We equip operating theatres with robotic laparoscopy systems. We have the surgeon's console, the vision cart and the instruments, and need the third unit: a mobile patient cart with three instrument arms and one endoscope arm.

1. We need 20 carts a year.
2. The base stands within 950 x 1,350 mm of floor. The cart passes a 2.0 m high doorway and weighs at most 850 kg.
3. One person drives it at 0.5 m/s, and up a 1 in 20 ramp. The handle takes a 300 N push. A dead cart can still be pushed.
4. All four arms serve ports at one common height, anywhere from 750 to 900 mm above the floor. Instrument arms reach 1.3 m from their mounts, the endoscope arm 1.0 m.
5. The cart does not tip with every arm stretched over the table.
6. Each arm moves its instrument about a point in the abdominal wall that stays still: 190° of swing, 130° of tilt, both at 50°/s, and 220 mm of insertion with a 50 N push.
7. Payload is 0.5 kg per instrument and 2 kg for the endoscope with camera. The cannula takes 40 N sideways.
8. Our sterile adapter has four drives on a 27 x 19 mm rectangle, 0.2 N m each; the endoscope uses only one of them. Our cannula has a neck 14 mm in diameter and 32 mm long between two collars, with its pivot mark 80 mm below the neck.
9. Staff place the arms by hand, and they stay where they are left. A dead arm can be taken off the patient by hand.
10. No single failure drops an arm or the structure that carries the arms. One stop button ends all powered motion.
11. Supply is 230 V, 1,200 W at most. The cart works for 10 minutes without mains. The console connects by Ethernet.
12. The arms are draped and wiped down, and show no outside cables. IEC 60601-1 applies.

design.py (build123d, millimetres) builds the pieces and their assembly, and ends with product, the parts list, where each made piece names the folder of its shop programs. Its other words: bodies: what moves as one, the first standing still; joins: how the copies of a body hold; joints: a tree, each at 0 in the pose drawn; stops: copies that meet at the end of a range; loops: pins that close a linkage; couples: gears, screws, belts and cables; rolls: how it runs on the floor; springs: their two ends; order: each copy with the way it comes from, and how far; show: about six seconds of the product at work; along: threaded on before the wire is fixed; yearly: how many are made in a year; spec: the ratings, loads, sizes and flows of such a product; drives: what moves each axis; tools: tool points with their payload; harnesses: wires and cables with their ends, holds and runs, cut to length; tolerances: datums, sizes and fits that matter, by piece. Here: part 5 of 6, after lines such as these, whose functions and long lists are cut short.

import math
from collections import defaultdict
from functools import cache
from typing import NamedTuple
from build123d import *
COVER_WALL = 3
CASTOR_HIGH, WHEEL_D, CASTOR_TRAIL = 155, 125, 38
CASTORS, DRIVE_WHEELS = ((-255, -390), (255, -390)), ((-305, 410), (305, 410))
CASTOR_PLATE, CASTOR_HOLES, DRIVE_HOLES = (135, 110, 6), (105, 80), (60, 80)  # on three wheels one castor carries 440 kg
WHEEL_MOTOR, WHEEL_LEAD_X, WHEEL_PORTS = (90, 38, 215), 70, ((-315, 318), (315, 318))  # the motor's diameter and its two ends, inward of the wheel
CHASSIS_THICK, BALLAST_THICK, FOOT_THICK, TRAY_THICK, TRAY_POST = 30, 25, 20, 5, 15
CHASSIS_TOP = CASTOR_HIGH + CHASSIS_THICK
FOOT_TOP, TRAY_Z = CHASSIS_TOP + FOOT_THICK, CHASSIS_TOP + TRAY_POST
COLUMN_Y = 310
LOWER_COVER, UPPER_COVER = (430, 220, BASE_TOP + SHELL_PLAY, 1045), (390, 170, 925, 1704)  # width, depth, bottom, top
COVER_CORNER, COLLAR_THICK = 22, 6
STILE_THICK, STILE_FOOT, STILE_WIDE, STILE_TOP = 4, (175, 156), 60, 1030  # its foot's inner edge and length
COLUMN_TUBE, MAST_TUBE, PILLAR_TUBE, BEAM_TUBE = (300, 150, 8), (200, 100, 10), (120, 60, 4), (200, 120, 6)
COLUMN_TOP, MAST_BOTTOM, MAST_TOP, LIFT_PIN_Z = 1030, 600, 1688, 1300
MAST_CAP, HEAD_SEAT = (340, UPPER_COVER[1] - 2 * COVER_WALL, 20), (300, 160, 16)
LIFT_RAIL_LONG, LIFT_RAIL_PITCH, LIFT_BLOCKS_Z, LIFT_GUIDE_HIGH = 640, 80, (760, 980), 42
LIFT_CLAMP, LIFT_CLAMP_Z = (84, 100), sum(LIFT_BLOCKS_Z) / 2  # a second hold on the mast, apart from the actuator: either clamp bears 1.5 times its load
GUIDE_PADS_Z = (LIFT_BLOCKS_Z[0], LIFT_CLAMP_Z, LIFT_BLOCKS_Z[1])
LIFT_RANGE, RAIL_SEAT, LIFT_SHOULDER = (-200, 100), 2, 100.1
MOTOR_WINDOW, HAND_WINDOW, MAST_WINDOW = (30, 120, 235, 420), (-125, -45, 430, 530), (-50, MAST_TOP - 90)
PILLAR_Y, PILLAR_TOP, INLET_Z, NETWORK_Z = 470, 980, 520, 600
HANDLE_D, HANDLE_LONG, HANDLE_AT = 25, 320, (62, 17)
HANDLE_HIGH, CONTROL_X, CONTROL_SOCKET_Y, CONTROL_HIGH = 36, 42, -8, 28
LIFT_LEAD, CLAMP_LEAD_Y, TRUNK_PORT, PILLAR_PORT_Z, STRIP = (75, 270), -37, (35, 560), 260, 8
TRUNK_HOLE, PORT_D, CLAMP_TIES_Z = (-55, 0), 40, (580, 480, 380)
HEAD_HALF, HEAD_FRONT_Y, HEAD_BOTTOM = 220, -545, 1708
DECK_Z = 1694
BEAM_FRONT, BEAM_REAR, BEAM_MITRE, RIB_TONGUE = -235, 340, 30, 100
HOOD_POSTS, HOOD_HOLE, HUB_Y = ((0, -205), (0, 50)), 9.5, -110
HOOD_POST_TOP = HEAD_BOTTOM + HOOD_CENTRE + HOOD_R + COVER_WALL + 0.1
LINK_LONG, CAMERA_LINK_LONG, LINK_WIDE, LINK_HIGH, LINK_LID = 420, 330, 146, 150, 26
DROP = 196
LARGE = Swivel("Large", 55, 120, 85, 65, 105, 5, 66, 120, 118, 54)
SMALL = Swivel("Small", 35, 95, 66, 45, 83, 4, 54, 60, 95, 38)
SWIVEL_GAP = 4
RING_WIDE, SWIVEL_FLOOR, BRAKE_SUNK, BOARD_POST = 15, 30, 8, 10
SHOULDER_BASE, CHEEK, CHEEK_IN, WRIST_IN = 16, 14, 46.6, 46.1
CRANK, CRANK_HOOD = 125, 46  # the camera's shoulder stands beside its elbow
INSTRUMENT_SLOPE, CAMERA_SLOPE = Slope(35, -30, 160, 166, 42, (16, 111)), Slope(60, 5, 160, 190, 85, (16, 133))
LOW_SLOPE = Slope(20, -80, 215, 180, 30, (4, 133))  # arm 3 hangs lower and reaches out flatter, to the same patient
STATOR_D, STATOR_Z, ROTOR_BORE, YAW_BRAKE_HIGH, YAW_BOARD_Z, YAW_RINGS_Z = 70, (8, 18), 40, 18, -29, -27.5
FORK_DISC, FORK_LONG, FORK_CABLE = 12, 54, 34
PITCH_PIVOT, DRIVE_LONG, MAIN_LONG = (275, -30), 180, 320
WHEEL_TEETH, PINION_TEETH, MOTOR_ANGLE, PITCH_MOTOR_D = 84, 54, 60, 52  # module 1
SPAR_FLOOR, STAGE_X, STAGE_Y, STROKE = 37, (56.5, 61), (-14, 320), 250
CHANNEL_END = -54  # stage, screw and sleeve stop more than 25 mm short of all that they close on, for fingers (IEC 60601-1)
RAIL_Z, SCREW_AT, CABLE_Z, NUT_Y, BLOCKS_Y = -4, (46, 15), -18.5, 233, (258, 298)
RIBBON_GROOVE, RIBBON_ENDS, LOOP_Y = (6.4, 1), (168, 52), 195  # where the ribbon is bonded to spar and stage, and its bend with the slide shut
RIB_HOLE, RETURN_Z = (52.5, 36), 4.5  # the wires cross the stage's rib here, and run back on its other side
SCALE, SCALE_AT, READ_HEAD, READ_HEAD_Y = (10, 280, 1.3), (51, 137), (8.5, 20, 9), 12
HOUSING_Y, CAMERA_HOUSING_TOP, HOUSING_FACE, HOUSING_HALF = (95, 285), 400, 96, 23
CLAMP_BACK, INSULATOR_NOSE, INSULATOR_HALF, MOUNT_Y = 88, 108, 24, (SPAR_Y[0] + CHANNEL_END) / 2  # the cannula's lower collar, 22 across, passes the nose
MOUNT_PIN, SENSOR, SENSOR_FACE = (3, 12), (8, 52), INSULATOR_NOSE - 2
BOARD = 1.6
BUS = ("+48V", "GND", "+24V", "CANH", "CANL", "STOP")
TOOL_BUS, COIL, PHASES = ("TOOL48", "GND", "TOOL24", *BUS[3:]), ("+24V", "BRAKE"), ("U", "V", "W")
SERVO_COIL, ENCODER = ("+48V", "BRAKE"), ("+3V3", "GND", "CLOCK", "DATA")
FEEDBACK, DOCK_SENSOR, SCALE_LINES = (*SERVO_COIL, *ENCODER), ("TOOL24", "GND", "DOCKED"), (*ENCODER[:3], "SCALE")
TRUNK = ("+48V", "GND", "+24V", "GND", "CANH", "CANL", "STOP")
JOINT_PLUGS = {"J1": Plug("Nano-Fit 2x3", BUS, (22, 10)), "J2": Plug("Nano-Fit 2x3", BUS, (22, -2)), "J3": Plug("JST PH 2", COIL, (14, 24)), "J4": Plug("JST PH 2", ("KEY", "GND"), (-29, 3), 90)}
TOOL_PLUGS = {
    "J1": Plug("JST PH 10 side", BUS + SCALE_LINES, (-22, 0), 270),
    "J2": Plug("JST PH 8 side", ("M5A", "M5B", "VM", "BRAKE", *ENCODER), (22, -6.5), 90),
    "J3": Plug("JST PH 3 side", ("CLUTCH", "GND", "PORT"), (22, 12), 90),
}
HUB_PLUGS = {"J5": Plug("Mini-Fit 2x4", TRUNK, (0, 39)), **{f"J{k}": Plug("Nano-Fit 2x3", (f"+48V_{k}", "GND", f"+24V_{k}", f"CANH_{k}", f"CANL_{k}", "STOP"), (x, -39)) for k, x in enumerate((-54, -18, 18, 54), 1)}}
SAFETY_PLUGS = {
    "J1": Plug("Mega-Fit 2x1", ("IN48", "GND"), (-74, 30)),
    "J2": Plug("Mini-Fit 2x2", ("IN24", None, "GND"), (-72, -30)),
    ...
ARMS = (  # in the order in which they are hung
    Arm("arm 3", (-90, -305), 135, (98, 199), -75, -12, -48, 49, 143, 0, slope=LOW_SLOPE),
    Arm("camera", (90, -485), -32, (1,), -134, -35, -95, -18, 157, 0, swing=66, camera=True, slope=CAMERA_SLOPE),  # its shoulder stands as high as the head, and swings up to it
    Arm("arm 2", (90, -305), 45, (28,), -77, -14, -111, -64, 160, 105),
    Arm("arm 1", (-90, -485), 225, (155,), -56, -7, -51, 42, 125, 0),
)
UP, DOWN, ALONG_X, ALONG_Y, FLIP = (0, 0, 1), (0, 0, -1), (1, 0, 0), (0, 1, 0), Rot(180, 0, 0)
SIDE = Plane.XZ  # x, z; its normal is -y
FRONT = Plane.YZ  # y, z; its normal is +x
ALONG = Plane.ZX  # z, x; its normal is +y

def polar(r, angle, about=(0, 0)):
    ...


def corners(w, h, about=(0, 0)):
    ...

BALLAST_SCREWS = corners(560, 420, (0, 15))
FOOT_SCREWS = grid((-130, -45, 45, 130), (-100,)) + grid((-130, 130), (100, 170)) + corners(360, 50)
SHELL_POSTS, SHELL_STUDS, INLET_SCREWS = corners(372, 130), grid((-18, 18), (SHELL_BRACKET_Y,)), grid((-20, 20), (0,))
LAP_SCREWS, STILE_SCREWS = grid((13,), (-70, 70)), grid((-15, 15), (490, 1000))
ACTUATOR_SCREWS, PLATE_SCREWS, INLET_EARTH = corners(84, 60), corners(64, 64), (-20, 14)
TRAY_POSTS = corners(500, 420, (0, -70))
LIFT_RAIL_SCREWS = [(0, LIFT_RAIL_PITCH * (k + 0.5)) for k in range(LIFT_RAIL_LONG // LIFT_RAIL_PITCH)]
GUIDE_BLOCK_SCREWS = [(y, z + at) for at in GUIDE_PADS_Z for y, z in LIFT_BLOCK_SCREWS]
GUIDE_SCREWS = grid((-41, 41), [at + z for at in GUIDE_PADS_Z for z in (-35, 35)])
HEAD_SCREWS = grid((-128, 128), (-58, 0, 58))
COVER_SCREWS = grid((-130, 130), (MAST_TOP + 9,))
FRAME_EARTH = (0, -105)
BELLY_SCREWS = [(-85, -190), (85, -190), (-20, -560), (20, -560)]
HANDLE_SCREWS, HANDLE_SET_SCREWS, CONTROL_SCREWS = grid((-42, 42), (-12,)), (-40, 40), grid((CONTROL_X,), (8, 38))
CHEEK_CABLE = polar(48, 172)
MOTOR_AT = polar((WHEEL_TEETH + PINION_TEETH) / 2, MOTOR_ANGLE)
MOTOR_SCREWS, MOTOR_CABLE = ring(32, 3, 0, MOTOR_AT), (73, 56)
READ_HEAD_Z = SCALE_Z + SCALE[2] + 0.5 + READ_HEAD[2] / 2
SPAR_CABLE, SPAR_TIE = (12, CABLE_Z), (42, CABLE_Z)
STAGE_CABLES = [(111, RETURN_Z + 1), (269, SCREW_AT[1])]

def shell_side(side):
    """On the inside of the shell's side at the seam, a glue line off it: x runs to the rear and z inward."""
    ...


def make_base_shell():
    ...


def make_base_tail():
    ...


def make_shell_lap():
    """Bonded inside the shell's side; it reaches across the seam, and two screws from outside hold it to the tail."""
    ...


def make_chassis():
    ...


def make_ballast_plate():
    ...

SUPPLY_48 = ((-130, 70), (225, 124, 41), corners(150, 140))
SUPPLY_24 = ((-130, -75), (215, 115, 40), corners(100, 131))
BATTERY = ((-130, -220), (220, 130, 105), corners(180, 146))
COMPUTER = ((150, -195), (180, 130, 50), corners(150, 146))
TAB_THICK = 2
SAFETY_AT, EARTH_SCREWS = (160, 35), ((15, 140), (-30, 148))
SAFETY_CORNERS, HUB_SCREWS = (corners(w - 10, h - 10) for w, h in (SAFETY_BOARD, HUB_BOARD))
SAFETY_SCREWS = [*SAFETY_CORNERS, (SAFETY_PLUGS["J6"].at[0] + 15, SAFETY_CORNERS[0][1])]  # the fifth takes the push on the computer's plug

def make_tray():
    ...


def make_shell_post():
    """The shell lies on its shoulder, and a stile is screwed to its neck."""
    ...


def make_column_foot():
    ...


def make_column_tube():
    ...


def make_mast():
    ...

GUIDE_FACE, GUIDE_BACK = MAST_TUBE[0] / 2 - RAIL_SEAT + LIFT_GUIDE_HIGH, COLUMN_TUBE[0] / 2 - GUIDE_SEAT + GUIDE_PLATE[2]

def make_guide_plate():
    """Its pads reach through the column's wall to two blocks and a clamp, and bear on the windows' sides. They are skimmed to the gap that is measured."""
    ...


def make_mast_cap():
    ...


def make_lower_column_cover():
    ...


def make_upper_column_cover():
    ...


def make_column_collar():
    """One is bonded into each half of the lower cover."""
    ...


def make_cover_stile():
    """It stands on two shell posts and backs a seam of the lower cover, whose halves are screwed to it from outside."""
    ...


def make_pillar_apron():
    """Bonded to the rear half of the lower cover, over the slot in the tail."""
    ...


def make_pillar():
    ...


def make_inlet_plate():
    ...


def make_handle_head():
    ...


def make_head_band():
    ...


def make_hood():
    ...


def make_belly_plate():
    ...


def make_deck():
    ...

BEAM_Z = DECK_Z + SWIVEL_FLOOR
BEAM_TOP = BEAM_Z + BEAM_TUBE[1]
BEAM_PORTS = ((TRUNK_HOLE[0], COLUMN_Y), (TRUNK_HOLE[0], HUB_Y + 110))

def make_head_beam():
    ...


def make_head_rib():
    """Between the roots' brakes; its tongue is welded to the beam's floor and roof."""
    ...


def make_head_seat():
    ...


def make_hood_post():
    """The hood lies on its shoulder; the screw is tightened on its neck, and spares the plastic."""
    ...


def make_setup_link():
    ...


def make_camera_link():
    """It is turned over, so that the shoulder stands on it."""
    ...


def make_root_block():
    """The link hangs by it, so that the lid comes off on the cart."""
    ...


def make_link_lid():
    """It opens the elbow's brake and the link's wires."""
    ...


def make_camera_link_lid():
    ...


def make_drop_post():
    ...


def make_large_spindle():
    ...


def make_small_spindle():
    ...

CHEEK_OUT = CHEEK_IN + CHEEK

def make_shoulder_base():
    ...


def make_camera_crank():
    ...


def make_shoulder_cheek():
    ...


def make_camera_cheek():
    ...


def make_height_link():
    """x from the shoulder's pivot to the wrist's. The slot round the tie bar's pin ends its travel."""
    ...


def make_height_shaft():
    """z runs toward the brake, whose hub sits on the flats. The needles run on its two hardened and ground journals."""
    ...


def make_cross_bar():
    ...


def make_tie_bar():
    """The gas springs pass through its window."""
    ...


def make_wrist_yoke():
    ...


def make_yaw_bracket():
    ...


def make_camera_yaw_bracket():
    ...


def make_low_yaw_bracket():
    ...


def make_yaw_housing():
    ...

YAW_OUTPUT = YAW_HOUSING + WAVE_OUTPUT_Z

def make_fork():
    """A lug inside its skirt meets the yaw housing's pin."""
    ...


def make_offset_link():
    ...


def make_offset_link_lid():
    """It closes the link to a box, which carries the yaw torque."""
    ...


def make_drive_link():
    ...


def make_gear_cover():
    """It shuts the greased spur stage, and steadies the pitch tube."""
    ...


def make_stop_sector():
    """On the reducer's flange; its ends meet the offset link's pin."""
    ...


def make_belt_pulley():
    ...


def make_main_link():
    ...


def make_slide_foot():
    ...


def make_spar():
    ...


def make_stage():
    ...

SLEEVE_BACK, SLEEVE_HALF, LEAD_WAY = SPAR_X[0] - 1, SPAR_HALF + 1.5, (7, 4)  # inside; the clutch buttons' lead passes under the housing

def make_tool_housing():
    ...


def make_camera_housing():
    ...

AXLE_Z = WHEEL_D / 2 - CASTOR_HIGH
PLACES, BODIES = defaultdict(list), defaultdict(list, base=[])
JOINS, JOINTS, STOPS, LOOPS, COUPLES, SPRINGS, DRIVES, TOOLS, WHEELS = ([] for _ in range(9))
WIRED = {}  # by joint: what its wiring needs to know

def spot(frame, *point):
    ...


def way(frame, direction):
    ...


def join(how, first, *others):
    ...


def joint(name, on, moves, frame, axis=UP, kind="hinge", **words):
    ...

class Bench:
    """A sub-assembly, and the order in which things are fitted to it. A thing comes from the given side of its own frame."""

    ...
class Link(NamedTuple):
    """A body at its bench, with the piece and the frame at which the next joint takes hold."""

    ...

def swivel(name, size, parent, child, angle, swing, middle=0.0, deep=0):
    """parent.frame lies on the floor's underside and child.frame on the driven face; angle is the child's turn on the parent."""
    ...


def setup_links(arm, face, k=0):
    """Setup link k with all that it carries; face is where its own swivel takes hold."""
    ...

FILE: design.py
def base_and_column(cart):
    chassis = cart.fit("Chassis", "base", Pos(0, 0, CASTOR_HIGH))
    for k in (1, 2):
        cart.fit("Ballast plate", "base", Pos(0, 0, CASTOR_HIGH - k * BALLAST_THICK), DOWN, 30)
    cart.screw("Cap", 12, 70, "base", Pos(), BALLAST_SCREWS, CASTOR_HIGH - 2 * BALLAST_THICK, DOWN)
    for k, at in enumerate(CASTORS, 1):
        top = Pos(*at, CASTOR_HIGH)
        axle = top * Pos(0, CASTOR_TRAIL, WHEEL_D / 2 - CASTOR_HIGH) * Rot(0, 90, 0)
        *_, wheel = cart.fit_unit(DOWN, 20, ("Castor plate", "base", top), ("Castor fork", f"castor {k}", top), ("Castor wheel", f"wheel {k}", axle))
        cart.screw("Cap", 10, 30, "base", top, corners(*CASTOR_HOLES), -CASTOR_PLATE[2], DOWN)
        joint(f"castor {k}", "base", f"castor {k}", top * Pos(0, 0, -14))
        WHEELS.append([joint(f"wheel {k}", f"castor {k}", f"wheel {k}", axle), wheel])
    ties, wheel_drives = {}, {}
    for side, at, turned in zip(("left", "right"), DRIVE_WHEELS, (0, 180)):  # their brakes are the parking brake
        name, top = f"{side} wheel", Pos(*at, CASTOR_HIGH) * Rot(0, 0, turned)
        axle, stub = top * Pos(0, 0, AXLE_Z) * Rot(0, 90, 0), top * Pos(WHEEL_MOTOR[2] + 4, 0, AXLE_Z) * Rot(0, 0, turned)
        motor, wheel, _ = cart.fit_unit(DOWN, 20, ("Wheel drive", "base", top), ("Drive wheel", name, axle), ("Brake lever", "base", stub))
        cart.screw("Cap", 8, 25, "base", top, corners(*DRIVE_HOLES), -8, DOWN)
        WHEELS.append([joint(name, "base", name, axle), wheel])
        DRIVES.append({"joint": name, "by": [motor, wheel], "rated": 25, "peak": 60, "speed": 550, "brake": True})
        wheel_drives[side] = motor
        ties[side + " 1"] = cart.tie(chassis, "base", Pos(), (0.88 * at[0], WHEEL_PORTS[0][1], CASTOR_HIGH), DOWN, ALONG_X, 6)
        ties[side + " 2"] = cart.tie(chassis, "base", Pos(), (at[0], 240, CHASSIS_TOP), UP, ALONG_Y, 6)
    for name, x in (("left 3", -210), ("left 4", -80), ("left 5", 70)):
        ties[name] = cart.tie(chassis, "base", Pos(), (x, 174, CHASSIS_TOP), UP, ALONG_X, 6)

    column, axis, foot_at = Bench("column"), Pos(0, COLUMN_Y, 0), Pos(0, COLUMN_Y, CHASSIS_TOP)
    foot, tube, pillar = column.fit("Column foot", "base", foot_at), column.fit("Column tube", "base", axis), column.fit("Pillar", "base", Pos(0, PILLAR_Y, 0))
    join("weld", foot, tube, pillar)  # MAG fillets
    wide, deep, wall = COLUMN_TUBE
    bond = column.earth(8, foot_at * Pos(*FRAME_EARTH, FOOT_THICK))
    for k, (name, bundle) in enumerate((("mains", 6), ("network", 4), ("handle", 6))):
        ties[name + " 1"] = column.tie(foot, "base", Pos(), (165, PILLAR_Y - 30 + 20 * k, FOOT_TOP), UP, ALONG_X, bundle)
        ties[name + " 2"] = cart.tie(chassis, "base", Pos(), (235 + 22 * k, COLUMN_Y - 20, CHASSIS_TOP), UP, ALONG_Y, bundle)
    ties["foot"] = column.tie(foot, "base", axis, (-165, -85, FOOT_TOP), UP, ALONG_Y, 8)
    ties["front"] = column.tie(tube, "base", axis, (-10, -deep / 2, 260), (0, -1, 0), ALONG_X, 8)
    ties["outside"] = column.tie(tube, "base", axis, (-wide / 2, TRUNK_PORT[0], 400), (-1, 0, 0), UP, 8)
    ties["inside"] = column.tie(tube, "base", axis, (wall - wide / 2, TRUNK_PORT[0], 480), ALONG_X, UP, 8, ALONG_X, 600)
    for name, side, levels in (("left clamp", -1, CLAMP_TIES_Z[:-1]), ("right clamp", 1, CLAMP_TIES_Z)):
        for k, z in reversed(list(enumerate(levels, 1))):
            ties[f"{name} {k}"] = column.tie(tube, "base", axis, (side * (wide / 2 - wall), CLAMP_LEAD_Y, z), (-side, 0, 0), UP, 3, ALONG_X, COLUMN_TOP + 50 - z)
    ties["clamps"] = column.tie(tube, "base", axis, (12, wall - deep / 2, 330), ALONG_Y, ALONG_X, 3, UP, 20)
    column.grommet("Pillar", pillar, "base", Pos(PILLAR_TUBE[0] / 2, PILLAR_Y, PILLAR_PORT_Z) * FRONT.location)
    column.grommet("Column", tube, "base", axis * FRONT.location * Pos(*TRUNK_PORT, -wide / 2) * FLIP)
    case, rod = column.fit_unit(UP, 850, ("Lift actuator", "base", axis * Pos(0, 0, FOOT_TOP)), ("Lift rod", "mast", axis * Pos(0, 0, LIFT_PIN_Z)))
    column.screw("Countersunk", 8, 35, "base", foot_at, ACTUATOR_SCREWS, 0, DOWN)
    cart.take(column, axis, UP, 30)
    cart.screw("Cap", 12, 45, "base", foot_at, FOOT_SCREWS, FOOT_THICK)

    mast = Bench("mast")
    box = mast.fit("Mast", "mast", axis)
    join("weld", box, mast.fit("Mast cap", "mast", axis * Pos(0, 0, MAST_TOP)))
    for name, z, side in (("mast", MAST_BOTTOM + 15, (-1, 0, 0)), ("top", MAST_WINDOW[1], UP)):
        ties[name] = mast.tie(box, "mast", axis, (-66, MAST_TUBE[2] - MAST_TUBE[1] / 2, z), ALONG_Y, UP, 8, side, 110)
    clamps = []
    for side in (-90, 90):
        rail = axis * Rot(0, 0, side) * Pos(0, MAST_TUBE[0] / 2 - RAIL_SEAT, 0)
        mast.fit("Lift rail", "mast", rail * Pos(0, 0, MAST_BOTTOM), (0, 1, 0), 20)
        mast.screw("Cap", 8, 25, "mast", rail * ALONG.location, [(z + MAST_BOTTOM, 0) for _, z in LIFT_RAIL_SCREWS], 14)
        riders = [mast.fit("Lift clamp" if z == LIFT_CLAMP_Z else "Lift block", "base", rail * Pos(0, 0, z), DOWN, z - MAST_BOTTOM + 60) for z in GUIDE_PADS_Z[::-1]]
        clamps.append(riders[1])
    cart.take(mast, axis, UP, 750)
    for turned in (0, 180):
        wall_at = axis * Rot(0, 0, turned) * FRONT.location
        cart.fit("Guide plate", "base", wall_at, travel=30)
        cart.screw("Cap", 8, 25, "base", wall_at, GUIDE_BLOCK_SCREWS, GUIDE_BACK - 9)
        cart.screw("Cap", 6, 16, "base", wall_at, GUIDE_SCREWS, GUIDE_BACK - 7, locked=True)
    bolt_at = axis * SIDE.location * Pos(0, LIFT_PIN_Z, MAST_TUBE[1] / 2)
    cart.fit("Lift bolt", "mast", bolt_at, travel=130)
    for name, z in (("Lift washer", 0), ("Lift nut", 2.5)):  # they are drawn up against the bolt's shoulder, and leave the tube unloaded
        cart.fit(name, "mast", bolt_at * FLIP * Pos(0, 0, LIFT_SHOULDER + z), travel=30)
    joint("lift", "base", "mast", axis * Pos(0, 0, sum(LIFT_BLOCKS_Z) / 2), kind="slide", range=list(LIFT_RANGE))
    DRIVES.append({"joint": "lift", "by": [case, rod], "rated": 6000, "peak": 8000, "speed": 25, "brake": True})

    rack, tray_at = Bench("electronics"), Pos(0, 0, TRAY_Z)
    tray = rack.fit("Tray", "base", tray_at)
    ties["mains 3"] = rack.tie(tray, "base", tray_at, (62, 112, TRAY_THICK), UP, (1, 1, 0), 6)
    for name, at, along in (("charge", (30, -25), ALONG_Y), ("battery", (48, -110), ALONG_Y), ("switch 1", (70, -285), ALONG_X), ("switch 2", (254, -200), ALONG_Y), ("switch 3", (254, -60), ALONG_Y)):
        ties[name] = rack.tie(tray, "base", tray_at, (*at, TRAY_THICK), UP, along, 3 if "switch" in name else 8)
    wired = WIRED["base"] = dict(ties=ties, lift=case, clamps=clamps, bond=bond, wheels=wheel_drives)
    for name, (at, size, screws) in {"Drive supply": SUPPLY_48, "Logic supply": SUPPLY_24, "Battery": BATTERY, "Computer": COMPUTER}.items():
        wired[name + " at"], wired[name + " size"] = tray_at * Pos(*at, TRAY_THICK), size
        wired[name] = rack.fit(name, "base", wired[name + " at"], travel=20)
        rack.screw("Cap", 4, 8, "base", wired[name + " at"], screws, TAB_THICK)
    card_at = tray_at * Pos(*SAFETY_AT, TRAY_THICK)
    wired["board"] = board_on_standoffs(rack, "Safety board", "base", card_at, SAFETY_SCREWS)
    wired["earths"] = [rack.earth(8, tray_at * Pos(*at, TRAY_THICK)) for at in EARTH_SCREWS]
    cart.fit_all("Tray standoff", "base", [Pos(*at, CHASSIS_TOP) for at in TRAY_POSTS], travel=20)
    cart.take(rack, tray_at, UP, 30)
    cart.screw("Cap", 6, 12, "base", tray_at, TRAY_POSTS, TRAY_THICK)
    rear = Pos(0, PILLAR_Y + PILLAR_TUBE[1] / 2, 0) * Rot(0, 0, 180) * SIDE.location
    panel, panel_at = Bench("inlet"), rear * Pos(0, INLET_Z)
    panel.fit("Inlet plate", "base", panel_at)
    wired["inlet at"] = panel_at * Pos(0, 0, TRAY_THICK)
    wired["inlet"] = panel.fit("Mains inlet", "base", wired["inlet at"], travel=35)
    panel.screw("Countersunk", 3, 8, "base", wired["inlet at"], INLET_SCREWS, 3)
    wired["inlet earth"] = panel.earth(6, panel_at * Pos(*INLET_EARTH) * FLIP)
    cart.take(panel, panel_at, UP, 35)
    cart.screw("Button", 4, 10, "base", panel_at, PLATE_SCREWS, TRAY_THICK)
    wired["network"] = cart.fit("Network socket", "base", rear * Pos(0, NETWORK_Z), travel=25)
    cart.fit_all("Shell post", "base", [axis * Pos(*at, FOOT_TOP) for at in SHELL_POSTS], travel=20)
    cart.fit_all("Shell stud", "base", [Pos(*at, CHASSIS_TOP) for at in SHELL_STUDS], travel=20)


def board_on_standoffs(bench, name, body, at, screws):
    bench.fit_all("Board standoff", body, [at * Pos(*p) for p in screws], travel=20)
    card = bench.fit(name, body, at * Pos(0, 0, BOARD_POST), travel=20)
    bench.screw("Cap", 3, 6, body, at, screws, BOARD_POST + BOARD)
    return card


def upper_cover_and_handle(cart):
    axis = Pos(0, COLUMN_Y, 0)
    for turned in (0, 180):
        cart.fit("Upper column cover", "mast", axis * Rot(0, 0, turned), UP, 800)
    for side, sign in ((UP, 1), (DOWN, -1)):
        cart.screw("Button", 4, 12, "mast", axis * SIDE.location, COVER_SCREWS, sign * UPPER_COVER[1] / 2, side)

    handle, top = Bench("handle"), Pos(0, PILLAR_Y, PILLAR_TOP)
    handle.fit("Handle head", "base", top)
    WIRED["base"]["button"] = handle.fit("Stop button", "base", top * Pos(0, 0, HANDLE_HIGH))
    handle.fit("Stop button nut", "base", top * Pos(0, 0, 26), DOWN, 60)
    handle.fit("Handle bar", "base", top * FRONT.location * Pos(*HANDLE_AT), travel=240)
    handle.screw("Set", 6, 8, "base", top * ALONG.location, [(HANDLE_AT[1], x) for x in HANDLE_SET_SCREWS], HANDLE_AT[0] + HANDLE_D / 2 + 8, locked=True)
    cart.take(handle, top, UP, 90)
    cart.screw("Button", 5, 16, "base", top * SIDE.location, HANDLE_SCREWS, -PILLAR_TUBE[1] / 2, DOWN)
    WIRED["base"]["control"] = cart.fit("Cart control", "base", top * Pos(0, 0, HANDLE_HIGH), travel=30)
    cart.screw("Cap", 4, 30, "base", top, CONTROL_SCREWS, HANDLE_HIGH + CONTROL_HIGH - 6)


def head(cart):
    bench, beam_at = Bench("head"), Pos(0, 0, BEAM_Z + BEAM_TUBE[1] / 2)
    beam = bench.fit("Head beam", "mast", beam_at)
    deck, seat = bench.fit("Deck", "mast", Pos(0, 0, DECK_Z), DOWN, 20), bench.fit("Head seat", "mast", Pos(0, COLUMN_Y, HEAD_BOTTOM), DOWN, 20)
    rib = bench.fit("Head rib", "mast", Pos(-6, 0, BEAM_Z) * FRONT.location, (-1, 0, 0), RIB_TONGUE + 20)
    join("weld", beam, deck, seat, rib, *bench.fit_all("Hood post", "mast", [Pos(*at, BEAM_TOP) for at in HOOD_POSTS], travel=20))
    join("weld", deck, rib)
    for at, z in zip(BEAM_PORTS, (BEAM_Z + BEAM_TUBE[2], BEAM_TOP)):
        bench.grommet("Beam", beam, "mast", Pos(*at, z))
    card = board_on_standoffs(bench, "Hub board", "mast", Pos(0, HUB_Y, BEAM_TOP), HUB_SCREWS)
    WIRED["head"] = dict(board=card, ties=[bench.tie(beam, "mast", Pos(), (x, BEAM_FRONT + 15, BEAM_TOP), UP, ALONG_Y) for x in (-60, -25, 25, 60)])
    skirt = Bench("head band")
    join("glue", skirt.fit("Belly plate", "mast", Pos(0, 0, HEAD_BOTTOM - COVER_WALL)), skirt.fit("Head band", "mast", Pos(), travel=20))
    bench.take(skirt, Pos(), DOWN, 220)
    bench.screw("Button", 4, 12, "mast", Pos(), BELLY_SCREWS, HEAD_BOTTOM - COVER_WALL, DOWN)
    cart.take(bench, Pos(), UP, 40)
    cart.screw("Cap", 12, 35, "mast", Pos(0, COLUMN_Y, 0), HEAD_SCREWS, HEAD_BOTTOM + HEAD_SEAT[2])
    for arm in ARMS:
        root = Pos(*arm.root, DECK_Z)
        swivel(f"{arm.name} root", LARGE, Link(cart, "mast", deck, root), setup_links(arm, root * Pos(0, 0, -SWIVEL_GAP) * Rot(0, 0, arm.links[0])), arm.links[0], arm.swing, arm.middle)
    cart.fit("Hood", "mast", Pos(), travel=310)
    cart.fit_all("Hood washer", "mast", [Pos(*at, HOOD_POST_TOP) for at in HOOD_POSTS], travel=10)
    cart.screw("Button", 6, 12, "mast", Pos(), HOOD_POSTS, HOOD_POST_TOP + 1.6)


def base_covers(cart):
    """They go on last, and come off the standing cart: the shell's front for battery and electronics, the lower cover for the lift's guides."""
    axis, shell = Pos(0, COLUMN_Y, 0), Bench("shell")
    turns = [axis * Rot(0, 0, turned) for turned in (0, 180)]
    cart.fit("Base tail", "base", Pos())
    cart.lift_then_back(5, 400)
    for at in turns:
        cart.fit("Cover stile", "base", at * Pos(0, 0, LOWER_COVER[2]), ALONG_X, 60)
    cart.screw("Cap", 6, 16, "base", axis, SHELL_POSTS, LOWER_COVER[2] + STILE_THICK)
    for name, at in zip(("front", "rear"), turns):
        lower = Bench(f"lower cover {name}")
        half = lower.fit("Lower column cover", "base", at)
        join("glue", half, lower.fit("Column collar", "base", at * Pos(0, 0, LOWER_COVER[3] - COLLAR_THICK), travel=20))
        if name == "rear":
            join("glue", half, lower.fit("Pillar apron", "base", axis * Pos(0, 0, LOWER_COVER[2]), ALONG_Y, 20))
        cart.take(lower, at, (0, -1, 0), 150)
    cart.lift_then_back(650, 150)  # over the handle
    for at in turns:
        cart.screw("Button", 4, 8, "base", at * FRONT.location, STILE_SCREWS, LOWER_COVER[0] / 2)
    front = shell.fit("Base shell", "base", Pos())
    join("glue", front, shell.fit("Shell bracket", "base", Pos(), DOWN, 300))
    for side in (-1, 1):
        lap = shell.fit("Shell lap", "base", shell_side(side), travel=20)
        join("glue", front, lap)
        join("press", lap, *shell.fit_all("Insert", "base", [shell_side(side) * Pos(*at) * FLIP for at in LAP_SCREWS], travel=15))  # melted in
    cart.take(shell, axis, (0, -1, 0), 800)
    for side in (-1, 1):
        cart.screw("Button", 4, 10, "base", shell_side(side), LAP_SCREWS, -COVER_WALL - 0.1, DOWN)


CART = Bench("cart")
base_and_column(CART)
upper_cover_and_handle(CART)
head(CART)
base_covers(CART)

# Wiring
#
# Rails
#   230 V   inlet with switch and two fuses, to the drive supply; inlet plate, tray, supply and frame each have their own earth wire.
#   48 V    drive supply, 20 A, through the battery, which runs the whole cart without mains and takes back what lift and wheels give when they brake.
#           The power switch on the cart control turns both of its outputs off.
#           15 A output: relays K1 and K2 in series; 7.5 A fuses to the lift, to each wheel and to the trunk; 2 A to the lift clamps; 2.5 A slow an
#           arm on the hub board; 1.25 A slow to the slide, on the pitch board. The brake of every driven axis is held open from this rail alone.
#           7.5 A output: the logic supply.
#   24 V    logic supply, 8.5 A; 3 A fuse to the computer; 5 A fuse to the trunk; 3 A slow an arm; 0.5 A slow to the slide. A stop leaves it on,
#           so that every sensor keeps its place and the buttons still free the arms. An arm's setup brakes are opened one after the other and held
#           at half voltage: arm 3, with five of them, draws 2.1 A at most. Without 24 V, a hand opens the height brake at its knob and lifts the
#           balanced arm, and pushes it aside through the other friction brakes.
#   24 V    made from 48 V on the tool board, for its five bridges and the insertion brake.
#   12 V    made on the yaw and pitch boards, for the gates of their bridges.
#   3.3 V   made on each board, for its controller, CAN transceiver and encoders.
# Buses: CAN FD, CANH and CANL twisted as a pair
#   trunk from the safety board to the hub, with the computer on a short stub; a line from the hub to the tool board of each arm; 120 ohm at both
#   ends of each. Lift and wheels hang on three short stubs, with 60 ohm at the safety board.
# Drivers and inputs; six wires run from board to board through the hollow axes of each arm
#   setup brakes and angle sensors     joint board at each root, elbow, height and wrist joint; lead "... brake"
#   button that opens those brakes     the wrist's joint board; lead "... release button"
#   yaw motor, brake, two sensors      yaw board, 5 A peak; leads "... stator" and "... yaw brake"
#   pitch motor, brake, two encoders   pitch board, 5 A peak; lead "... pitch motor"
#   cannula sensor                     pitch board; harness "... main link"
#   insertion motor, brake, encoder    tool board, 1.5 A peak; lead "... insertion motor"
#   read head of the insertion scale   tool board, which stops the axis if it and the motor's encoder disagree; harness "... main link"
#   disc motors, encoders, sensors     tool board, 0.4 A peak each; soldered to it, as are the contacts that sense the adapter and read the instrument
#   arm and port clutch buttons        tool board; lead "... clutches"
#   lift motor, brake, encoder         the actuator's own drive; harness "Lift"
#   lift clamps                        safety board, which opens them only while the lift is driven; harness "Lift clamps"
#   wheel motors, brakes, encoders     their own drives, which also report an open hand release; harnesses "Left wheel" and "Right wheel"
#   stick, dead-man, lift, reset keys  safety board; harness "Handle"
#   stop button                        its two contacts feed K1 and K2: without them the motors are dead and their brakes shut, until reset is pressed;
#                                      harness "Handle"
# Safety lines, both high to run
#   STOP   falls at once with the stop button or the watchdog. It blocks the bridges, so that the relays open with no load, and a transistor
#          of its own in each servo brake's lead opens that lead, whatever the controller and its transistor do.
#   MOVE   follows STOP, and enables lift, lift clamps and wheels. The safety board holds it low while any arm reports a cannula, or does not report.

HARNESSES = []
COLOURS = {"+48V": "orange", "GND": "black", "+24V": "red", "CANH": "yellow", "CANL": "green", "STOP": "violet", "BRAKE": "white", "+3V3": "pink", "CLOCK": "grey", "DATA": "blue", "CARTH": "yellow", "CARTL": "green", "TOOL48": "orange", "TOOL24": "red", "U": "brown", "V": "black", "W": "grey",
           "VM": "red", "SCALE": "blue", "DOCKED": "white", "MOVE": "violet", "CLAMP48": "orange"}


def socket(board, ref, **words):
    return {"board": board, "ref": ref, "keyed": f"label {ref} on housing and board", **words}


def terminal(copy, by, frame, at, out, row, pitch=None):
    return {"on": copy, "by": by, "at": spot(frame, *at), "out": way(frame, out), "row": way(frame, row), **({"pitch": pitch} if pitch else {})}


def lug(screw, frame, out):
    return terminal(screw, "ring M4", frame, (0, 0, 0), out, UP)


def bridge(copy, frame, *at):
    return {"tie": copy, "at": spot(frame, *at), "along": way(frame, (0, 1, 0))}


def bonded_to(copy, frame, *at, **words):
    return {"by": "glue", "on": copy, "at": spot(frame, *at), "along": way(frame, ALONG_Y), **words}


def led(frame, *points):
    return [spot(frame, *p) for p in points]


def sleeved(*run):
    return {"via": list(run), "cover": "braid"}


def harness(name, after, ends, wires, *runs, holds=None):
    HARNESSES.append({"name": name, "after": after, "ends": ends, "holds": holds or {}, "runs": list(runs), "wires": wires})


def straight(nets, gauge, amps=None, ends=("a", "b"), first=1, gauges=None, jacket="silicone"):
    """Each net from its pin to the like pin of the other end."""
    amps, gauges = amps or {}, gauges or {}
    size = lambda net: f"AWG{gauges.get(net, gauge)} {jacket} {COLOURS.get(net, 'brown')}" + ", twisted pair" * net.startswith(("CAN", "CART"))
    return [[net, f"{ends[0]}.{k + first}", f"{ends[1]}.{k + 1}", size(net), amps.get(net, 0.05)] for k, net in enumerate(nets) if net]


def bus(at_48, at_24):
    """Both rails come back on the one ground wire."""
    return straight(BUS, 26, {"+48V": at_48, "+24V": at_24, "GND": at_48 + at_24}, gauges={"+48V": 22, "GND": 20, "+24V": 22})


def later(holds, step):
    return {name: {**hold, "after": step} for name, hold in holds.items()}


def brake_lead(name, node):
    top, r = node["top"], node["size"].brake_d / 2
    ends = {"a": terminal(node["brake"], "lead", top, (*polar(r - 5, 55), -BOARD_POST), UP, (*polar(1, 145), 0), 1.4), "b": socket(node["board"], "J3")}
    harness(name + " brake", node["board"], ends, straight(COIL, 24, dict.fromkeys(COIL, 0.5)), ["a", 65 if node["size"] == LARGE else 55, *led(top, (*polar(r / 2 + 14, 57), 22)), "b"])


def down_spindle(node):
    """From the board's outlet in a loop to its middle, and through the spindle."""
    return led(node["top"], (20, -2, 30), (10, -1, 37), (0, 0, 27), (0, 0, 0)) + led(node["face"], (0, 0, 40), (0, 0, -6))


def onto(node):
    return led(node["top"], (*JOINT_PLUGS["J1"].at, 36))


def wire_setup(arm, outlet):
    n = arm.name
    swivels = [f"{n} root", *(f"{n} elbow" + " 2" * k for k in range(len(arm.links)))]
    for name in (*swivels, f"{n} wrist"):
        brake_lead(name, WIRED[name])
    root, head = WIRED[swivels[0]], WIRED["head"]
    wires = [[f"{net}_{outlet}>{net}" if net not in ("GND", "STOP") else net, *rest] for net, *rest in bus(1.8, 2.1)]
    x = HUB_PLUGS[f"J{outlet}"].at[0]
    harness(f"{n} feed", root["board"], {"a": socket(head["board"], f"J{outlet}"), "b": socket(root["board"], "J1")}, wires,
            ["a", 100, [x, HUB_Y - 57, BEAM_TOP + 44], "t"], sleeved("t", (115, 305, 315, 130)[outlet - 1], *led(root["top"], (22, 10, 50)), "b"), holds={"t": head["ties"][outlet - 1]})
    for k, (upper, lower) in enumerate(zip(swivels, swivels[1:]), 1):
        a, b, link = WIRED[upper], WIRED[lower], WIRED[f"{n} link {k}"]
        drop = [(0, 0, 40), (8, 20, 70)] if arm.camera else [(0, 0, LINK_HIGH - 25), (6, 20, 85)]
        ends = {"a": socket(a["board"], "J2", after=a["board"]), "b": socket(b["board"], "J1")}
        harness(f"{n} link {k}", b["board"], ends, bus(1.8, 1.9), ["a", 333 + (k - 1) * DROP, *down_spindle(a), *led(link["frame"], *drop), "t1"],
                sleeved("t1", 235 if arm.camera else 295, "t2"), ["t2", 120 if arm.camera else 135, *onto(b), "b"], holds=link["ties"])

    elbow, height, wrist = WIRED[swivels[-1]], WIRED[f"{n} height"], WIRED[f"{n} wrist"]
    s, (hx, hz) = height["s"], CHEEK_CABLE
    hole = lambda dx, dz: led(s, (hx + dx - 2, CHEEK_IN - 8, hz + dz), (hx + dx, CHEEK_IN + 7, hz + dz), (hx + dx, CHEEK_OUT + 18, hz + dz))
    over = lambda ref: led(height["top"], (JOINT_PLUGS[ref].at[0] + 10, JOINT_PLUGS[ref].at[1], 23))
    if arm.camera:
        to_tie, from_tie = led(height["upright"], (-6, -CRANK + 6, 26), (-40, -CRANK + 40, 30), (-48, -50, 24)), led(height["upright"], (-48, 28, 50), (-52, 30, 110))
    else:
        to_tie, from_tie = led(height["upright"], (-6, 4, -36), (-26, 32, -62)), []
    ends = {"a": socket(elbow["board"], "J2", after=elbow["board"]), "b": socket(height["board"], "J1")}
    harness(f"{n} shoulder", height["board"], ends, bus(1.8, 1.4), ["a", 333 if arm.camera else 293, *down_spindle(elbow), *to_tie, "t", 245 if arm.camera else 115, *from_tie, *hole(0, -3), *over("J1"), "b"], holds={"t": height["tie"]})
    tube = s * height["tilt"]
    ends = {"a": socket(height["board"], "J2", after=height["board"]), "b": socket(wrist["board"], "J1")}
    harness(f"{n} height link", height["tube"], ends, bus(1.8, 1.2), ["a", 250, *over("J2"), *hole(0, 3)[::-1], *led(s, (-38, 15, 26)), *led(tube, (10, 0, 34)), "t1", 152, "t2", 220, *led(height["w"], (-10, 0, 34), (40, 8, 48)), *onto(wrist), "b"], holds=height["ties"])
    ends = {"a": terminal(wrist["key"], "solder", wrist["key_at"], (0, 0, -22), DOWN, ALONG_X, 5), "b": socket(wrist["board"], "J4")}
    harness(f"{n} release button", wrist["key"], ends, straight(JOINT_PLUGS["J4"].nets, 26), ["a", 120, *led(wrist["top"], (-8, -14, 50), (-30, -22, 42), (-38, -4, 34)), "b"])
    lead = terminal(height["brake"], "lead", s, (-SMALL.od / 2, -CHEEK_OUT - 22, 0), (-1, 0, 0), (0, 1, 0), 1.4)
    harness(f"{n} height brake", height["board"], {"a": lead, "b": socket(height["board"], "J3")}, straight(COIL, 24, dict.fromkeys(COIL, 0.4)),
            ["a", 210, *led(s, (hx - 4, -CHEEK_OUT - 6, hz), (hx - 4, -CHEEK_IN + 5, hz), (hx - 4, CHEEK_OUT + 8, hz)), *led(height["top"], (32, 22, 17)), "b"])

def wire_manipulator(arm):
    n = arm.name
    wrist, yaw, pitch, tool = (WIRED[f"{n} {name}"] for name in ("wrist", "yaw", "pitch", "insertion"))
    u, frame, d, m, spar, stage = yaw["u"], pitch["frame"], pitch["d"], pitch["m"], tool["frame"], tool["stage"]
    below = arm.slope.cable[0]
    ends = {"a": socket(wrist["board"], "J2", after=wrist["board"]), "b": socket(yaw["board"], "J1")}
    harness(f"{n} wrist", yaw["board"], ends, bus(1.8, 0.7), ["a", {INSTRUMENT_SLOPE: 274, CAMERA_SLOPE: 287, LOW_SLOPE: 285}[arm.slope], *down_spindle(wrist), *led(wrist["face"], (0, 0, -24)), *led(u, (below, 0, -105), (below + 1, 3, -78)), "b"])
    lead = terminal(yaw["stator"], "lead", u, (0, -32.4, STATOR_Z[0] - 5), DOWN, (1, 0, 0), 1.4)
    harness(f"{n} stator", yaw["board"], {"a": lead, "b": socket(yaw["board"], "J4")}, straight(PHASES, 24, dict.fromkeys(PHASES, 1)), ["a", 80, *led(u, (-1, -38, -18), (-1, -39.5, -38), (-2, -34, -52)), "b"])
    lead = terminal(yaw["brake"], "lead", u, (*polar(30, 290), -12), (*polar(1, 290), 0), (*polar(1, 20), 0), 1.4)
    harness(f"{n} yaw brake", yaw["board"], {"a": lead, "b": socket(yaw["board"], "J3")}, straight(SERVO_COIL, 24, dict.fromkeys(SERVO_COIL, 0.1)), ["a", 65, *led(u, (8, -38, -19), (2.5, -39.5, -30), (8, -36, -49)), "b"])

    hung = f"@{n} linkage"  # the wires are plugged to the open yaw board, and threaded on from there
    ends = {"a": socket(yaw["board"], "J2"), "b": socket(pitch["board"], "J1", fitted_in_place=True, after=hung)}
    px, py = PITCH_PIVOT
    run = ["a", 300, *led(u, (22, 6, -58), (11, 3, -66), (0, 0, -55), (0, 0, -28), (0, 0, YAW_OUTPUT + 14)), *led(frame, (31, 0, 10), (FORK_CABLE, 0, 50), (44, 0, 68)), "t1", 108,
           "t2", 270, *led(frame, (px - 12, py, 71), (px, py, 58)), *led(d, (0, 0, 10), (0, 0, -32), (12, 0, -42), (62, -1, -42)), "b"]
    harness(f"{n} offset link", yaw["board"], ends, bus(1.4, 0.5), run, holds=later(pitch["offset ties"], hung))
    lead = terminal(pitch["motor"], "lead", d, (MOTOR_AT[0] + PITCH_MOTOR_D / 2, MOTOR_AT[1], 24), (1, 0, 0), (0, 1, 0), 1.4)
    wires = straight(PHASES, 24, dict.fromkeys(PHASES, 2)) + straight(FEEDBACK, 26, dict.fromkeys(SERVO_COIL, 0.1), ("a", "c"), 4, dict.fromkeys(SERVO_COIL, 24))
    harness(f"{n} pitch motor", pitch["board"], {"a": lead, "b": socket(pitch["board"], "J4", fitted_in_place=True), "c": socket(pitch["board"], "J3", fitted_in_place=True)}, wires,
            ["a", 95, *led(d, (*MOTOR_CABLE, 12), (*MOTOR_CABLE, -16), (73, 58, -24), (78, 56, -36)), "y", 32, "b"], ["y", 35, "c"], holds={"y": {"at": spot(d, 88, 40, -38), "along": way(d, (0.3, -1, 0))}})

    # Between spar and stage its six fine-stranded wires are bonded into a ribbon, which rolls in a U from one groove into the other and slides on neither
    ends = {"a": socket(pitch["board"], "J2", fitted_in_place=True, after=pitch["elbow nut"]), "b": socket(tool["board"], "J1", fitted_in_place=True),
            "c": terminal(tool["sensor"], "lead", spar, (SENSOR_FACE - SENSOR[1], MOUNT_Y, 0), (-1, 0, 0), UP, 0.9), "r": terminal(tool["reader"], "lead", stage, (RIB_HOLE[0], READ_HEAD_Y + READ_HEAD[1] / 2, READ_HEAD_Z + 1), ALONG_Y, UP, 0.9)}
    floor, roof, across = SPAR_FLOOR - RIBBON_GROOVE[1] + 0.5, STAGE_X[0] + RIBBON_GROOVE[1] - 0.5, way(spar, UP)
    on_spar = {"lead": bonded_to(tool["spar"], spar, SPAR_FLOOR + 1, -24, CABLE_Z + 2), "y1": {"at": spot(spar, SPAR_FLOOR + 4, SPAR_CABLE[0] + 10, CABLE_Z), "along": way(spar, ALONG_Y)},
               "spar": bridge(tool["spar"], spar, SPAR_FLOOR + 1.7, *SPAR_TIE), **{name: bonded_to(tool["spar"], spar, floor, y, CABLE_Z, row=across) for name, y in (("groove", SPAR_TIE[0] + 46), ("floor", RIBBON_ENDS[0]))}}
    on_stage = {"roof": bonded_to(tool["deck"], stage, roof, RIBBON_ENDS[1], CABLE_Z, row=across), "y2": {"at": spot(stage, *RIB_HOLE, RAIL_Z - 6), "along": across},
                **{f"rib {k}": bonded_to(tool["deck"], stage, STAGE_X[0] - 1.7, y, RETURN_Z - 2) for k, y in enumerate((56, 92), 1)}, "port": bonded_to(tool["deck"], stage, STAGE_X[1] - 1.5, STAGE_CABLES[0][0] + 0.5, STAGE_CABLES[0][1]) | {"along": way(stage, (1, 0.4, 0))}}
    holds = {**later(pitch["main ties"], pitch["slide nut"]), **on_spar, **later(on_stage, tool["reader"])}
    bend, r = LOOP_Y + arm.stage / 2, (roof - floor) / 2
    to_spar = ["a", 210, *led(d, (148, 0, -37), (168, 0, -42), (DRIVE_LONG, 0, -32)), *led(m, (0, 0, 28), (11, 5, 42)), "t1", 175, "t2", 210, *led(m, (MAIN_LONG - 12, 3, 42), (MAIN_LONG, 0, 28)),
               *led(spar, (0, 0, -22), (8, 5, -34), (19, 10, -25), (30, 12, CABLE_Z)), "y1"]
    in_groove = {"via": ["spar", 46.3, "groove", 80.2, "floor"], "cover": "bonded"}
    ribbon = {"via": ["floor", 182, *led(spar, (floor, bend - r, CABLE_Z), (floor + r, bend, CABLE_Z), (roof, bend - r, CABLE_Z)), "roof"], "cover": "bonded"}
    along_rib = {"via": ["y2", 31, *led(stage, (*RIB_HOLE, RAIL_Z + 1), (53, 38.5, 1.8), (54.3, 44, 2.8)), "rib 1", 36.2, "rib 2", 22.8, *led(stage, (54.6, 107, 4.5), (55.8, 110.3, 5.4)), "port"], "dressed": True}
    to_board = ["port", 56, *led(stage, (66, 118, RETURN_Z), (68, 140, 0)), "b"]
    wires = straight(TOOL_BUS, 28, {"TOOL48": 0.9, "GND": 1.1, "TOOL24": 0.2}, gauges={"TOOL48": 26, "GND": 26}, jacket="PTFE flex")
    wires = [[ours if ours == theirs else f"{ours}>{theirs}", *rest] for (ours, *rest), theirs in zip(wires, BUS)]
    wires += straight(DOCK_SENSOR, 28, ends=("a", "c"), first=len(BUS) + 1, jacket="PTFE") + straight(SCALE_LINES, 28, ends=("b", "r"), first=len(BUS) + 1, jacket="PTFE")
    harness(f"{n} main link", tool["spar"], ends, wires, sleeved(*to_spar), ["c", 67, *led(spar, (47.5, MOUNT_Y + 3, 0), (47, CHANNEL_END + 4, 0), (41, -44, -8)), "lead", 48, "y1", 21, "spar"],
            in_groove, ribbon, ["roof", 20, "y2"], ["r", 17, "y2"], along_rib, to_board, holds=holds)
    lead = terminal(tool["motor"], "lead", stage, (SCREW_AT[0] + 8, *STAGE_CABLES[1]), (1, 0, 0), (0, 1, 0), 0.9)
    nets = TOOL_PLUGS["J2"].nets
    wires = straight(nets, 28, dict.fromkeys(nets[:2], 0.9), gauges=dict.fromkeys(nets[:2], 26))
    harness(f"{n} insertion motor", tool["motor"], {"a": lead, "b": socket(tool["board"], "J2", fitted_in_place=True)}, wires, ["a", 85, *led(stage, (66, 264, 13), (68, 240, 7)), "b"])
    ends = {name: terminal(key, "solder", seat, (0, 0, -22), DOWN, ALONG_X, 5) for name, (key, seat) in zip("ac", tool["keys"])}
    wires = [[net, start, f"b.{pin}", f"AWG28 silicone {colour}", 0.01] for net, start, pin, colour in (("CLUTCH", "a.1", 1, "white"), ("GND", "a.2", 2, "black"), ("GND", "c.2", 2, "black"), ("PORT", "c.1", 3, "blue"))]
    under, window = STAGE_X[1] + LEAD_WAY[1] / 2, CAMERA_HOUSING_TOP if arm.camera else HOUSING_Y[1]
    harness(f"{n} clutches", tool["last"], {**ends, "b": socket(tool["board"], "J3")}, wires, ["a", 28, "y"], ["c", 28, "y"], ["y", 205 if arm.camera else 85, *led(stage, (under, window, 0), (under, 277, 0), (67, 250, -10)), "b"],
            holds={"y": {"at": spot(stage, under + 2, window + 12, 0), "along": way(stage, ALONG_Y)}})


def wire_base():
    base, head, world = WIRED["base"], WIRED["head"], Pos()
    card, ties = base["board"], base["ties"]
    strip = lambda name, y: terminal(base[name], "ferrule", base[name + " at"], (base[name + " size"][0] / 2 + STRIP, y, 12), (1, 0, 0), (0, 1, 0), 7.5)
    plus_minus = lambda net, gauge, amps, minus=2: [[net, "a.1", "b.1", f"AWG{gauge} silicone red", amps], ["GND", "a.2", f"b.{minus}", f"AWG{gauge} silicone black", amps]]
    held = lambda name, count: {f"t{k}": ties[f"{name} {k}"] for k in range(1, count + 1)}
    port = lambda dy, dz: [[20, PILLAR_Y + dy, PILLAR_PORT_Z + dz + 25], [PILLAR_TUBE[0] / 2 + 5, PILLAR_Y + dy, PILLAR_PORT_Z + dz]]

    ends = {"in": terminal(base["inlet"], "spade 4.8", base["inlet at"], (0, -12, -25), DOWN, (1, 0, 0), 8), "s48": strip("Drive supply", 22), "pe": lug(*base["earths"][0], ALONG_X), "plate": lug(*base["inlet earth"], ALONG_Y)}
    wires = [[net, f"in.{k}", f"s48.{k}", f"1 mm2 {colour} 600 V", 5.5] for k, net, colour in ((1, "L", "brown"), (2, "N", "blue"))]
    wires += [["PE", f"{end}.3", "pe.1", "1 mm2 green-yellow 600 V"] for end in ("in", "s48")] + [["PE", "in.3", "plate.1", "1 mm2 green-yellow 600 V"]]
    harness("Mains", base["inlet"], ends, wires, sleeved("in", 430, [0, PILLAR_Y - 15, INLET_Z - 50], *port(-8, -6), "t1", 190, "t2", 295, [200, 180, 217], [100, 150, 217], "t3"),
            ["t3", 75, [44, 94, 216], "s48"], ["t3", 60, "pe"], ["in", 90, "plate"], holds=held("mains", 3))
    ends = {"a": lug(*base["earths"][1], ALONG_Y), "b": lug(*base["bond"], (0, -1, 0))}
    harness("Frame earth", "@electronics", ends, [["PE", "a.1", "b.1", "2.5 mm2 green-yellow 600 V"]], ["a", 65, "b"])
    harness("Charge", card, {"a": strip("Drive supply", -22), "b": strip("Battery", 15)}, plus_minus("48V", 12, 16), ["a", 105, [28, 35, 217], "t", 215, [32, -180, 225], "b"], holds={"t": ties["charge"]})
    harness("Converter", card, {"a": strip("Battery", 45), "b": strip("Logic supply", -22)}, plus_minus("BAT48", 16, 4.5), ["a", 110, [14, -135, 230], "b"])
    harness("48 V", card, {"a": strip("Battery", -15), "b": socket(card, "J1")}, plus_minus("IN48", 12, 12), ["a", 170, [42, -215, 220], "t", 235, [52, -20, 235], [70, 50, 280], "b"], holds={"t": ties["battery"]})
    harness("24 V", card, {"a": strip("Logic supply", 22), "b": socket(card, "J2")}, plus_minus("IN24", 16, 6.5, 3), ["a", 160, [25, -50, 245], [70, -10, 270], "b"])
    nets = SAFETY_PLUGS["J6"].nets
    wires = [[net, f"a.{k}", f"b.{k + 1}", f"AWG22 silicone {COLOURS.get(net, 'red')}" + ", twisted pair" * net.startswith("CAN"), 1.7 if k < 3 else 0.05] for k, net in enumerate(nets[1:], 1)]
    harness("Computer", card, {"a": strip("Computer", 0), "b": socket(card, "J6")}, wires, sleeved("a", 260, [275, -120, 235], [200, -40, 255], "b"))

    ends = {"stop": terminal(base["button"], "spade 4.8", world, (0, PILLAR_Y, PILLAR_TOP - 7), DOWN, (1, 0, 0), 5.4), "loop": socket(card, "J3"), "keys": socket(card, "J9"), "battery": strip("Battery", -45),
            "control": terminal(base["control"], "JST PHD 10", world, (CONTROL_X, PILLAR_Y + CONTROL_SOCKET_Y, PILLAR_TOP + HANDLE_HIGH), DOWN, ALONG_Y)}
    wires = straight(SAFETY_PLUGS["J3"].nets, 22, ends=("stop", "loop")) + straight(SAFETY_PLUGS["J9"].nets, 26, ends=("control", "keys"))
    wires += [[net, f"control.{8 + k}", f"battery.{k}", "AWG24 silicone blue", 0.05] for k, net in enumerate(("ON1", "ON2"), 1)]
    holds = {**held("handle", 2), **{f"s{k}": ties[f"switch {k}"] for k in (1, 2, 3)}, "top": {"at": [25, PILLAR_Y, PILLAR_TOP - 110], "along": [0, 0, 1]}, "y": {"at": [272, 50, 240], "along": [0, 1, 0]}}
    harness("Handle", "@electronics", ends, wires, ["stop", 100, "top"], ["control", 150, "top"], sleeved("top", 780, [30, PILLAR_Y, 700], [30, PILLAR_Y + 6, 400], *port(8, -4), "t1", 255, "t2", 255, "y"),
            ["y", 75, [255, 18, 250], "loop"], ["y", 100, [255, -5, 250], "keys"], ["y", 125, "s3", 145, "s2", 270, [245, -278, 212], "s1", 85, "battery"], holds=holds)

    def traction(name, ref, lead, amps, *run, holds=None):
        nets = SAFETY_PLUGS[ref].nets
        harness(name, "@electronics", {"a": lead, "b": socket(card, ref)}, straight(nets, 22, dict.fromkeys(nets[:2], amps), gauges=dict.fromkeys(nets[:2], 18)), sleeved("a", *run, "b"), holds=holds)

    traction("Lift", "J5", terminal(base["lift"], "lead", world, (LIFT_LEAD[0], COLUMN_Y - 32, LIFT_LEAD[1]), (0, -1, 0), ALONG_X, 2.6), 5.2, 305, [95, 200, 275], [190, 105, 285])
    inner, under = COLUMN_TUBE[0] / 2 - COLUMN_TUBE[2], LIFT_CLAMP_Z - LIFT_CLAMP[1] / 2
    ends = {end: terminal(clamp, "lead", world, (side * (GUIDE_FACE - 10), COLUMN_Y + CLAMP_LEAD_Y, under), DOWN, ALONG_X, 1.8) for end, clamp, side in zip("rl", base["clamps"], (1, -1))}
    wires = [[net, f"{end}.{k}", f"b.{first + k}", f"AWG22 silicone {COLOURS[net]}", 0.42] for end, first in (("l", 0), ("r", 2)) for k, net in enumerate(SAFETY_PLUGS["J10"].nets[:2], 1)]
    holds = {f"{name[0]}{name[-1]}": tie for name, tie in ties.items() if " clamp " in name} | {"t": ties["clamps"], "y": {"at": [LIFT_LEAD[0], COLUMN_Y - 78, 340], "along": [0, -1, 0]}}
    harness("Lift clamps", "@electronics", {**ends, "b": socket(card, "J10")}, wires,
            sleeved("l", 241, "l1", 101, "l2", 270, [12 - inner, COLUMN_Y - 52, 390], [-80, COLUMN_Y - 61, 335], "t", 72, [45, COLUMN_Y - 62, 334], "y"),
            sleeved("r", 241, "r1", 101, "r2", 101, "r3", 100, [inner - 25, COLUMN_Y - 52, 345], "y"), sleeved("y", 270, [85, 170, 325], [115, 60, 285], "b"), holds=holds)
    for side, ref, (x, y), (px, py), count in zip(("left", "right"), ("J7", "J8"), DRIVE_WHEELS, WHEEL_PORTS, (5, 2)):
        lead = terminal(base["wheels"][side], "lead", world, (x - math.copysign(WHEEL_LEAD_X, x), y - WHEEL_MOTOR[0] / 2, WHEEL_D / 2), (0, -1, 0), ALONG_X, 2.6)
        up = [130, [0.76 * x, py + 5, 110], "t1", 175, [px, py, CASTOR_HIGH + 10], [px, py - 15, CHASSIS_TOP + 18], "t2"]
        across = [140, [-280, 185, 192], "t3", 135, "t4", 155, "t5", 275, [150, 150, 250], [195, 70, 280]] if side == "left" else [295, [295, 120, 235], [255, 45, 280]]
        traction(f"{side.capitalize()} wheel", ref, lead, 6, *up, *across, holds=held(side, count))
    ends = {"a": terminal(base["Computer"], "RJ45", base["Computer at"], (40, COMPUTER[1][1] / 2 + 2, 25), (0, 1, 0), (1, 0, 0)), "b": terminal(base["network"], "lead", world, (0, PILLAR_Y + 16, NETWORK_Z), (0, -1, 0), (1, 0, 0))}
    run = ["b", 540, [-12, PILLAR_Y - 15, NETWORK_Z - 30], [-32, PILLAR_Y, 480], [-20, PILLAR_Y, 320], *port(0, 8), "t1", 225, "t2", 450, [257, 200, 222], [262, -20, 225], [215, -62, 230], "a"]
    harness("Network", base["network"], ends, [], run, holds=held("network", 2))
    HARNESSES[-1]["cables"] = [{"kind": "Cat6 patch cable", "d": 4, "from": "a", "to": "b"}]

    x, y = -COLUMN_TUBE[0] / 2, COLUMN_Y + TRUNK_PORT[0]
    wires = straight(TRUNK, 22, {"+48V": 6, "GND": 5, "+24V": 4}, gauges=dict.fromkeys(TRUNK[:3], 16))
    run = ["a", 330, [190, 130, 290], [60, 205, 250], "front", 185, [-120, 205, 240], "foot", 250, [x - 25, y - 30, 300], "outside", 290, [x - 30, y, TRUNK_PORT[1] - 15], [x + 4, y, TRUNK_PORT[1]], [x + 26, y, TRUNK_PORT[1] - 25], "inside", 505,
           [x + 20, y - 4, 360], [-100, COLUMN_Y + 10, 325], [-70, COLUMN_Y - 25, 380], "mast", 985, "top", 665, [TRUNK_HOLE[0], COLUMN_Y, MAST_TOP + 20], [TRUNK_HOLE[0], COLUMN_Y - 60, BEAM_Z + 50], [TRUNK_HOLE[0], 60, BEAM_Z + 50],
           [TRUNK_HOLE[0], HUB_Y + 110, BEAM_TOP], [-25, HUB_Y + 75, BEAM_TOP + 65], "b"]
    # It is laid and tied through the windows of column and mast before any cover is on, and drawn into the beam as the head comes down
    harness("Trunk", "@electronics", {"a": socket(card, "J4"), "b": socket(head["board"], "J5", after="@head")}, wires, sleeved(*run), holds={name: ties[name] for name in ("front", "foot", "outside", "inside", "mast", "top")})


wire_base()
for arm in ARMS:
    wire_setup(arm, {"arm 3": 1, "arm 1": 2, "camera": 3, "arm 2": 4}[arm.name])
    wire_manipulator(arm)

if __name__ == "__main__":
    assembly = Compound(children=[
        *[at * make_shell_lap() for at in PLACES["Shell lap"]],  # Shell lap
        *[at * make_base_shell() for at in PLACES["Base shell"]],  # Base shell
        *[at * make_base_tail() for at in PLACES["Base tail"]],  # Base tail
        *[at * make_lower_column_cover() for at in PLACES["Lower column cover"]],  # Lower column cover
        *[at * make_column_collar() for at in PLACES["Column collar"]],  # Column collar
        *[at * make_pillar_apron() for at in PLACES["Pillar apron"]],  # Pillar apron
        *[at * make_hood() for at in PLACES["Hood"]],  # Hood
        *[at * make_upper_column_cover() for at in PLACES["Upper column cover"]],  # Upper column cover
        *[at * make_head_band() for at in PLACES["Head band"]],  # Head band
        *[at * make_belly_plate() for at in PLACES["Belly plate"]],  # Belly plate
        *[at * make_chassis() for at in PLACES["Chassis"]],  # Chassis
        *[at * make_ballast_plate() for at in PLACES["Ballast plate"]],  # Ballast plate
        *[at * make_column_foot() for at in PLACES["Column foot"]],  # Column foot
        *[at * make_column_tube() for at in PLACES["Column tube"]],  # Column tube
        *[at * make_mast() for at in PLACES["Mast"]],  # Mast
        *[at * make_mast_cap() for at in PLACES["Mast cap"]],  # Mast cap
        *[at * make_deck() for at in PLACES["Deck"]],  # Deck
        *[at * make_head_beam() for at in PLACES["Head beam"]],  # Head beam
        *[at * make_head_rib() for at in PLACES["Head rib"]],  # Head rib
        *[at * make_head_seat() for at in PLACES["Head seat"]],  # Head seat
        *[at * make_hood_post() for at in PLACES["Hood post"]],  # Hood post
        *[at * make_guide_plate() for at in PLACES["Guide plate"]],  # Guide plate
        *[at * make_pillar() for at in PLACES["Pillar"]],  # Pillar
        *[at * make_tray() for at in PLACES["Tray"]],  # Tray
        *[at * make_inlet_plate() for at in PLACES["Inlet plate"]],  # Inlet plate
        *[at * make_cover_stile() for at in PLACES["Cover stile"]],  # Cover stile
        *[at * make_shell_post() for at in PLACES["Shell post"]],  # Shell post
        *[at * make_drop_post() for at in PLACES["Drop post"]],  # Drop post
        *[at * make_tie_bar() for at in PLACES["Tie bar"]],  # Tie bar
        *[at * make_wrist_yoke() for at in PLACES["Wrist yoke"]],  # Wrist yoke
        *[at * make_gear_cover() for at in PLACES["Gear cover"]],  # Gear cover
        *[at * make_stop_sector() for at in PLACES["Stop sector"]],  # Stop sector
        *[at * make_belt_pulley() for at in PLACES["Belt pulley"]],  # Belt pulley
        *[at * make_handle_head() for at in PLACES["Handle head"]],  # Handle head
        *[at * make_setup_link() for at in PLACES["Setup link"]],  # Setup link
        *[at * make_camera_link() for at in PLACES["Camera link"]],  # Camera link
        *[at * make_root_block() for at in PLACES["Root block"]],  # Root block
        *[at * make_link_lid() for at in PLACES["Link lid"]],  # Link lid
        *[at * make_camera_link_lid() for at in PLACES["Camera link lid"]],  # Camera link lid
        *[at * make_shoulder_base() for at in PLACES["Shoulder base"]],  # Shoulder base
        *[at * make_camera_crank() for at in PLACES["Camera crank"]],  # Camera crank
        *[at * make_shoulder_cheek() for at in PLACES["Shoulder cheek"]],  # Shoulder cheek
        *[at * make_camera_cheek() for at in PLACES["Camera cheek"]],  # Camera cheek
        *[at * make_fork() for at in PLACES["Fork"]],  # Fork
        *[at * make_offset_link() for at in PLACES["Offset link"]],  # Offset link
        *[at * make_offset_link_lid() for at in PLACES["Offset link lid"]],  # Offset link lid
        *[at * make_drive_link() for at in PLACES["Drive link"]],  # Drive link
        *[at * make_main_link() for at in PLACES["Main link"]],  # Main link
        *[at * make_slide_foot() for at in PLACES["Slide foot"]],  # Slide foot
        *[at * make_height_link() for at in PLACES["Height link"]],  # Height link
        *[at * make_yaw_bracket() for at in PLACES["Yaw bracket"]],  # Yaw bracket
        *[at * make_camera_yaw_bracket() for at in PLACES["Camera yaw bracket"]],  # Camera yaw bracket
        *[at * make_low_yaw_bracket() for at in PLACES["Low yaw bracket"]],  # Low yaw bracket
        *[at * make_yaw_housing() for at in PLACES["Yaw housing"]],  # Yaw housing
        *[at * make_spar() for at in PLACES["Spar"]],  # Spar
        *[at * make_stage() for at in PLACES["Stage"]],  # Stage
        *[at * make_tool_housing() for at in PLACES["Tool housing"]],  # Tool housing
        *[at * make_camera_housing() for at in PLACES["Camera housing"]],  # Camera housing
        *[at * make_large_spindle() for at in PLACES["Large spindle"]],  # Large spindle
        *[at * make_small_spindle() for at in PLACES["Small spindle"]],  # Small spindle
        *[at * make_height_shaft() for at in PLACES["Height shaft"]],  # Height shaft
        *[at * make_cross_bar() for at in PLACES["Cross bar"]],  # Cross bar
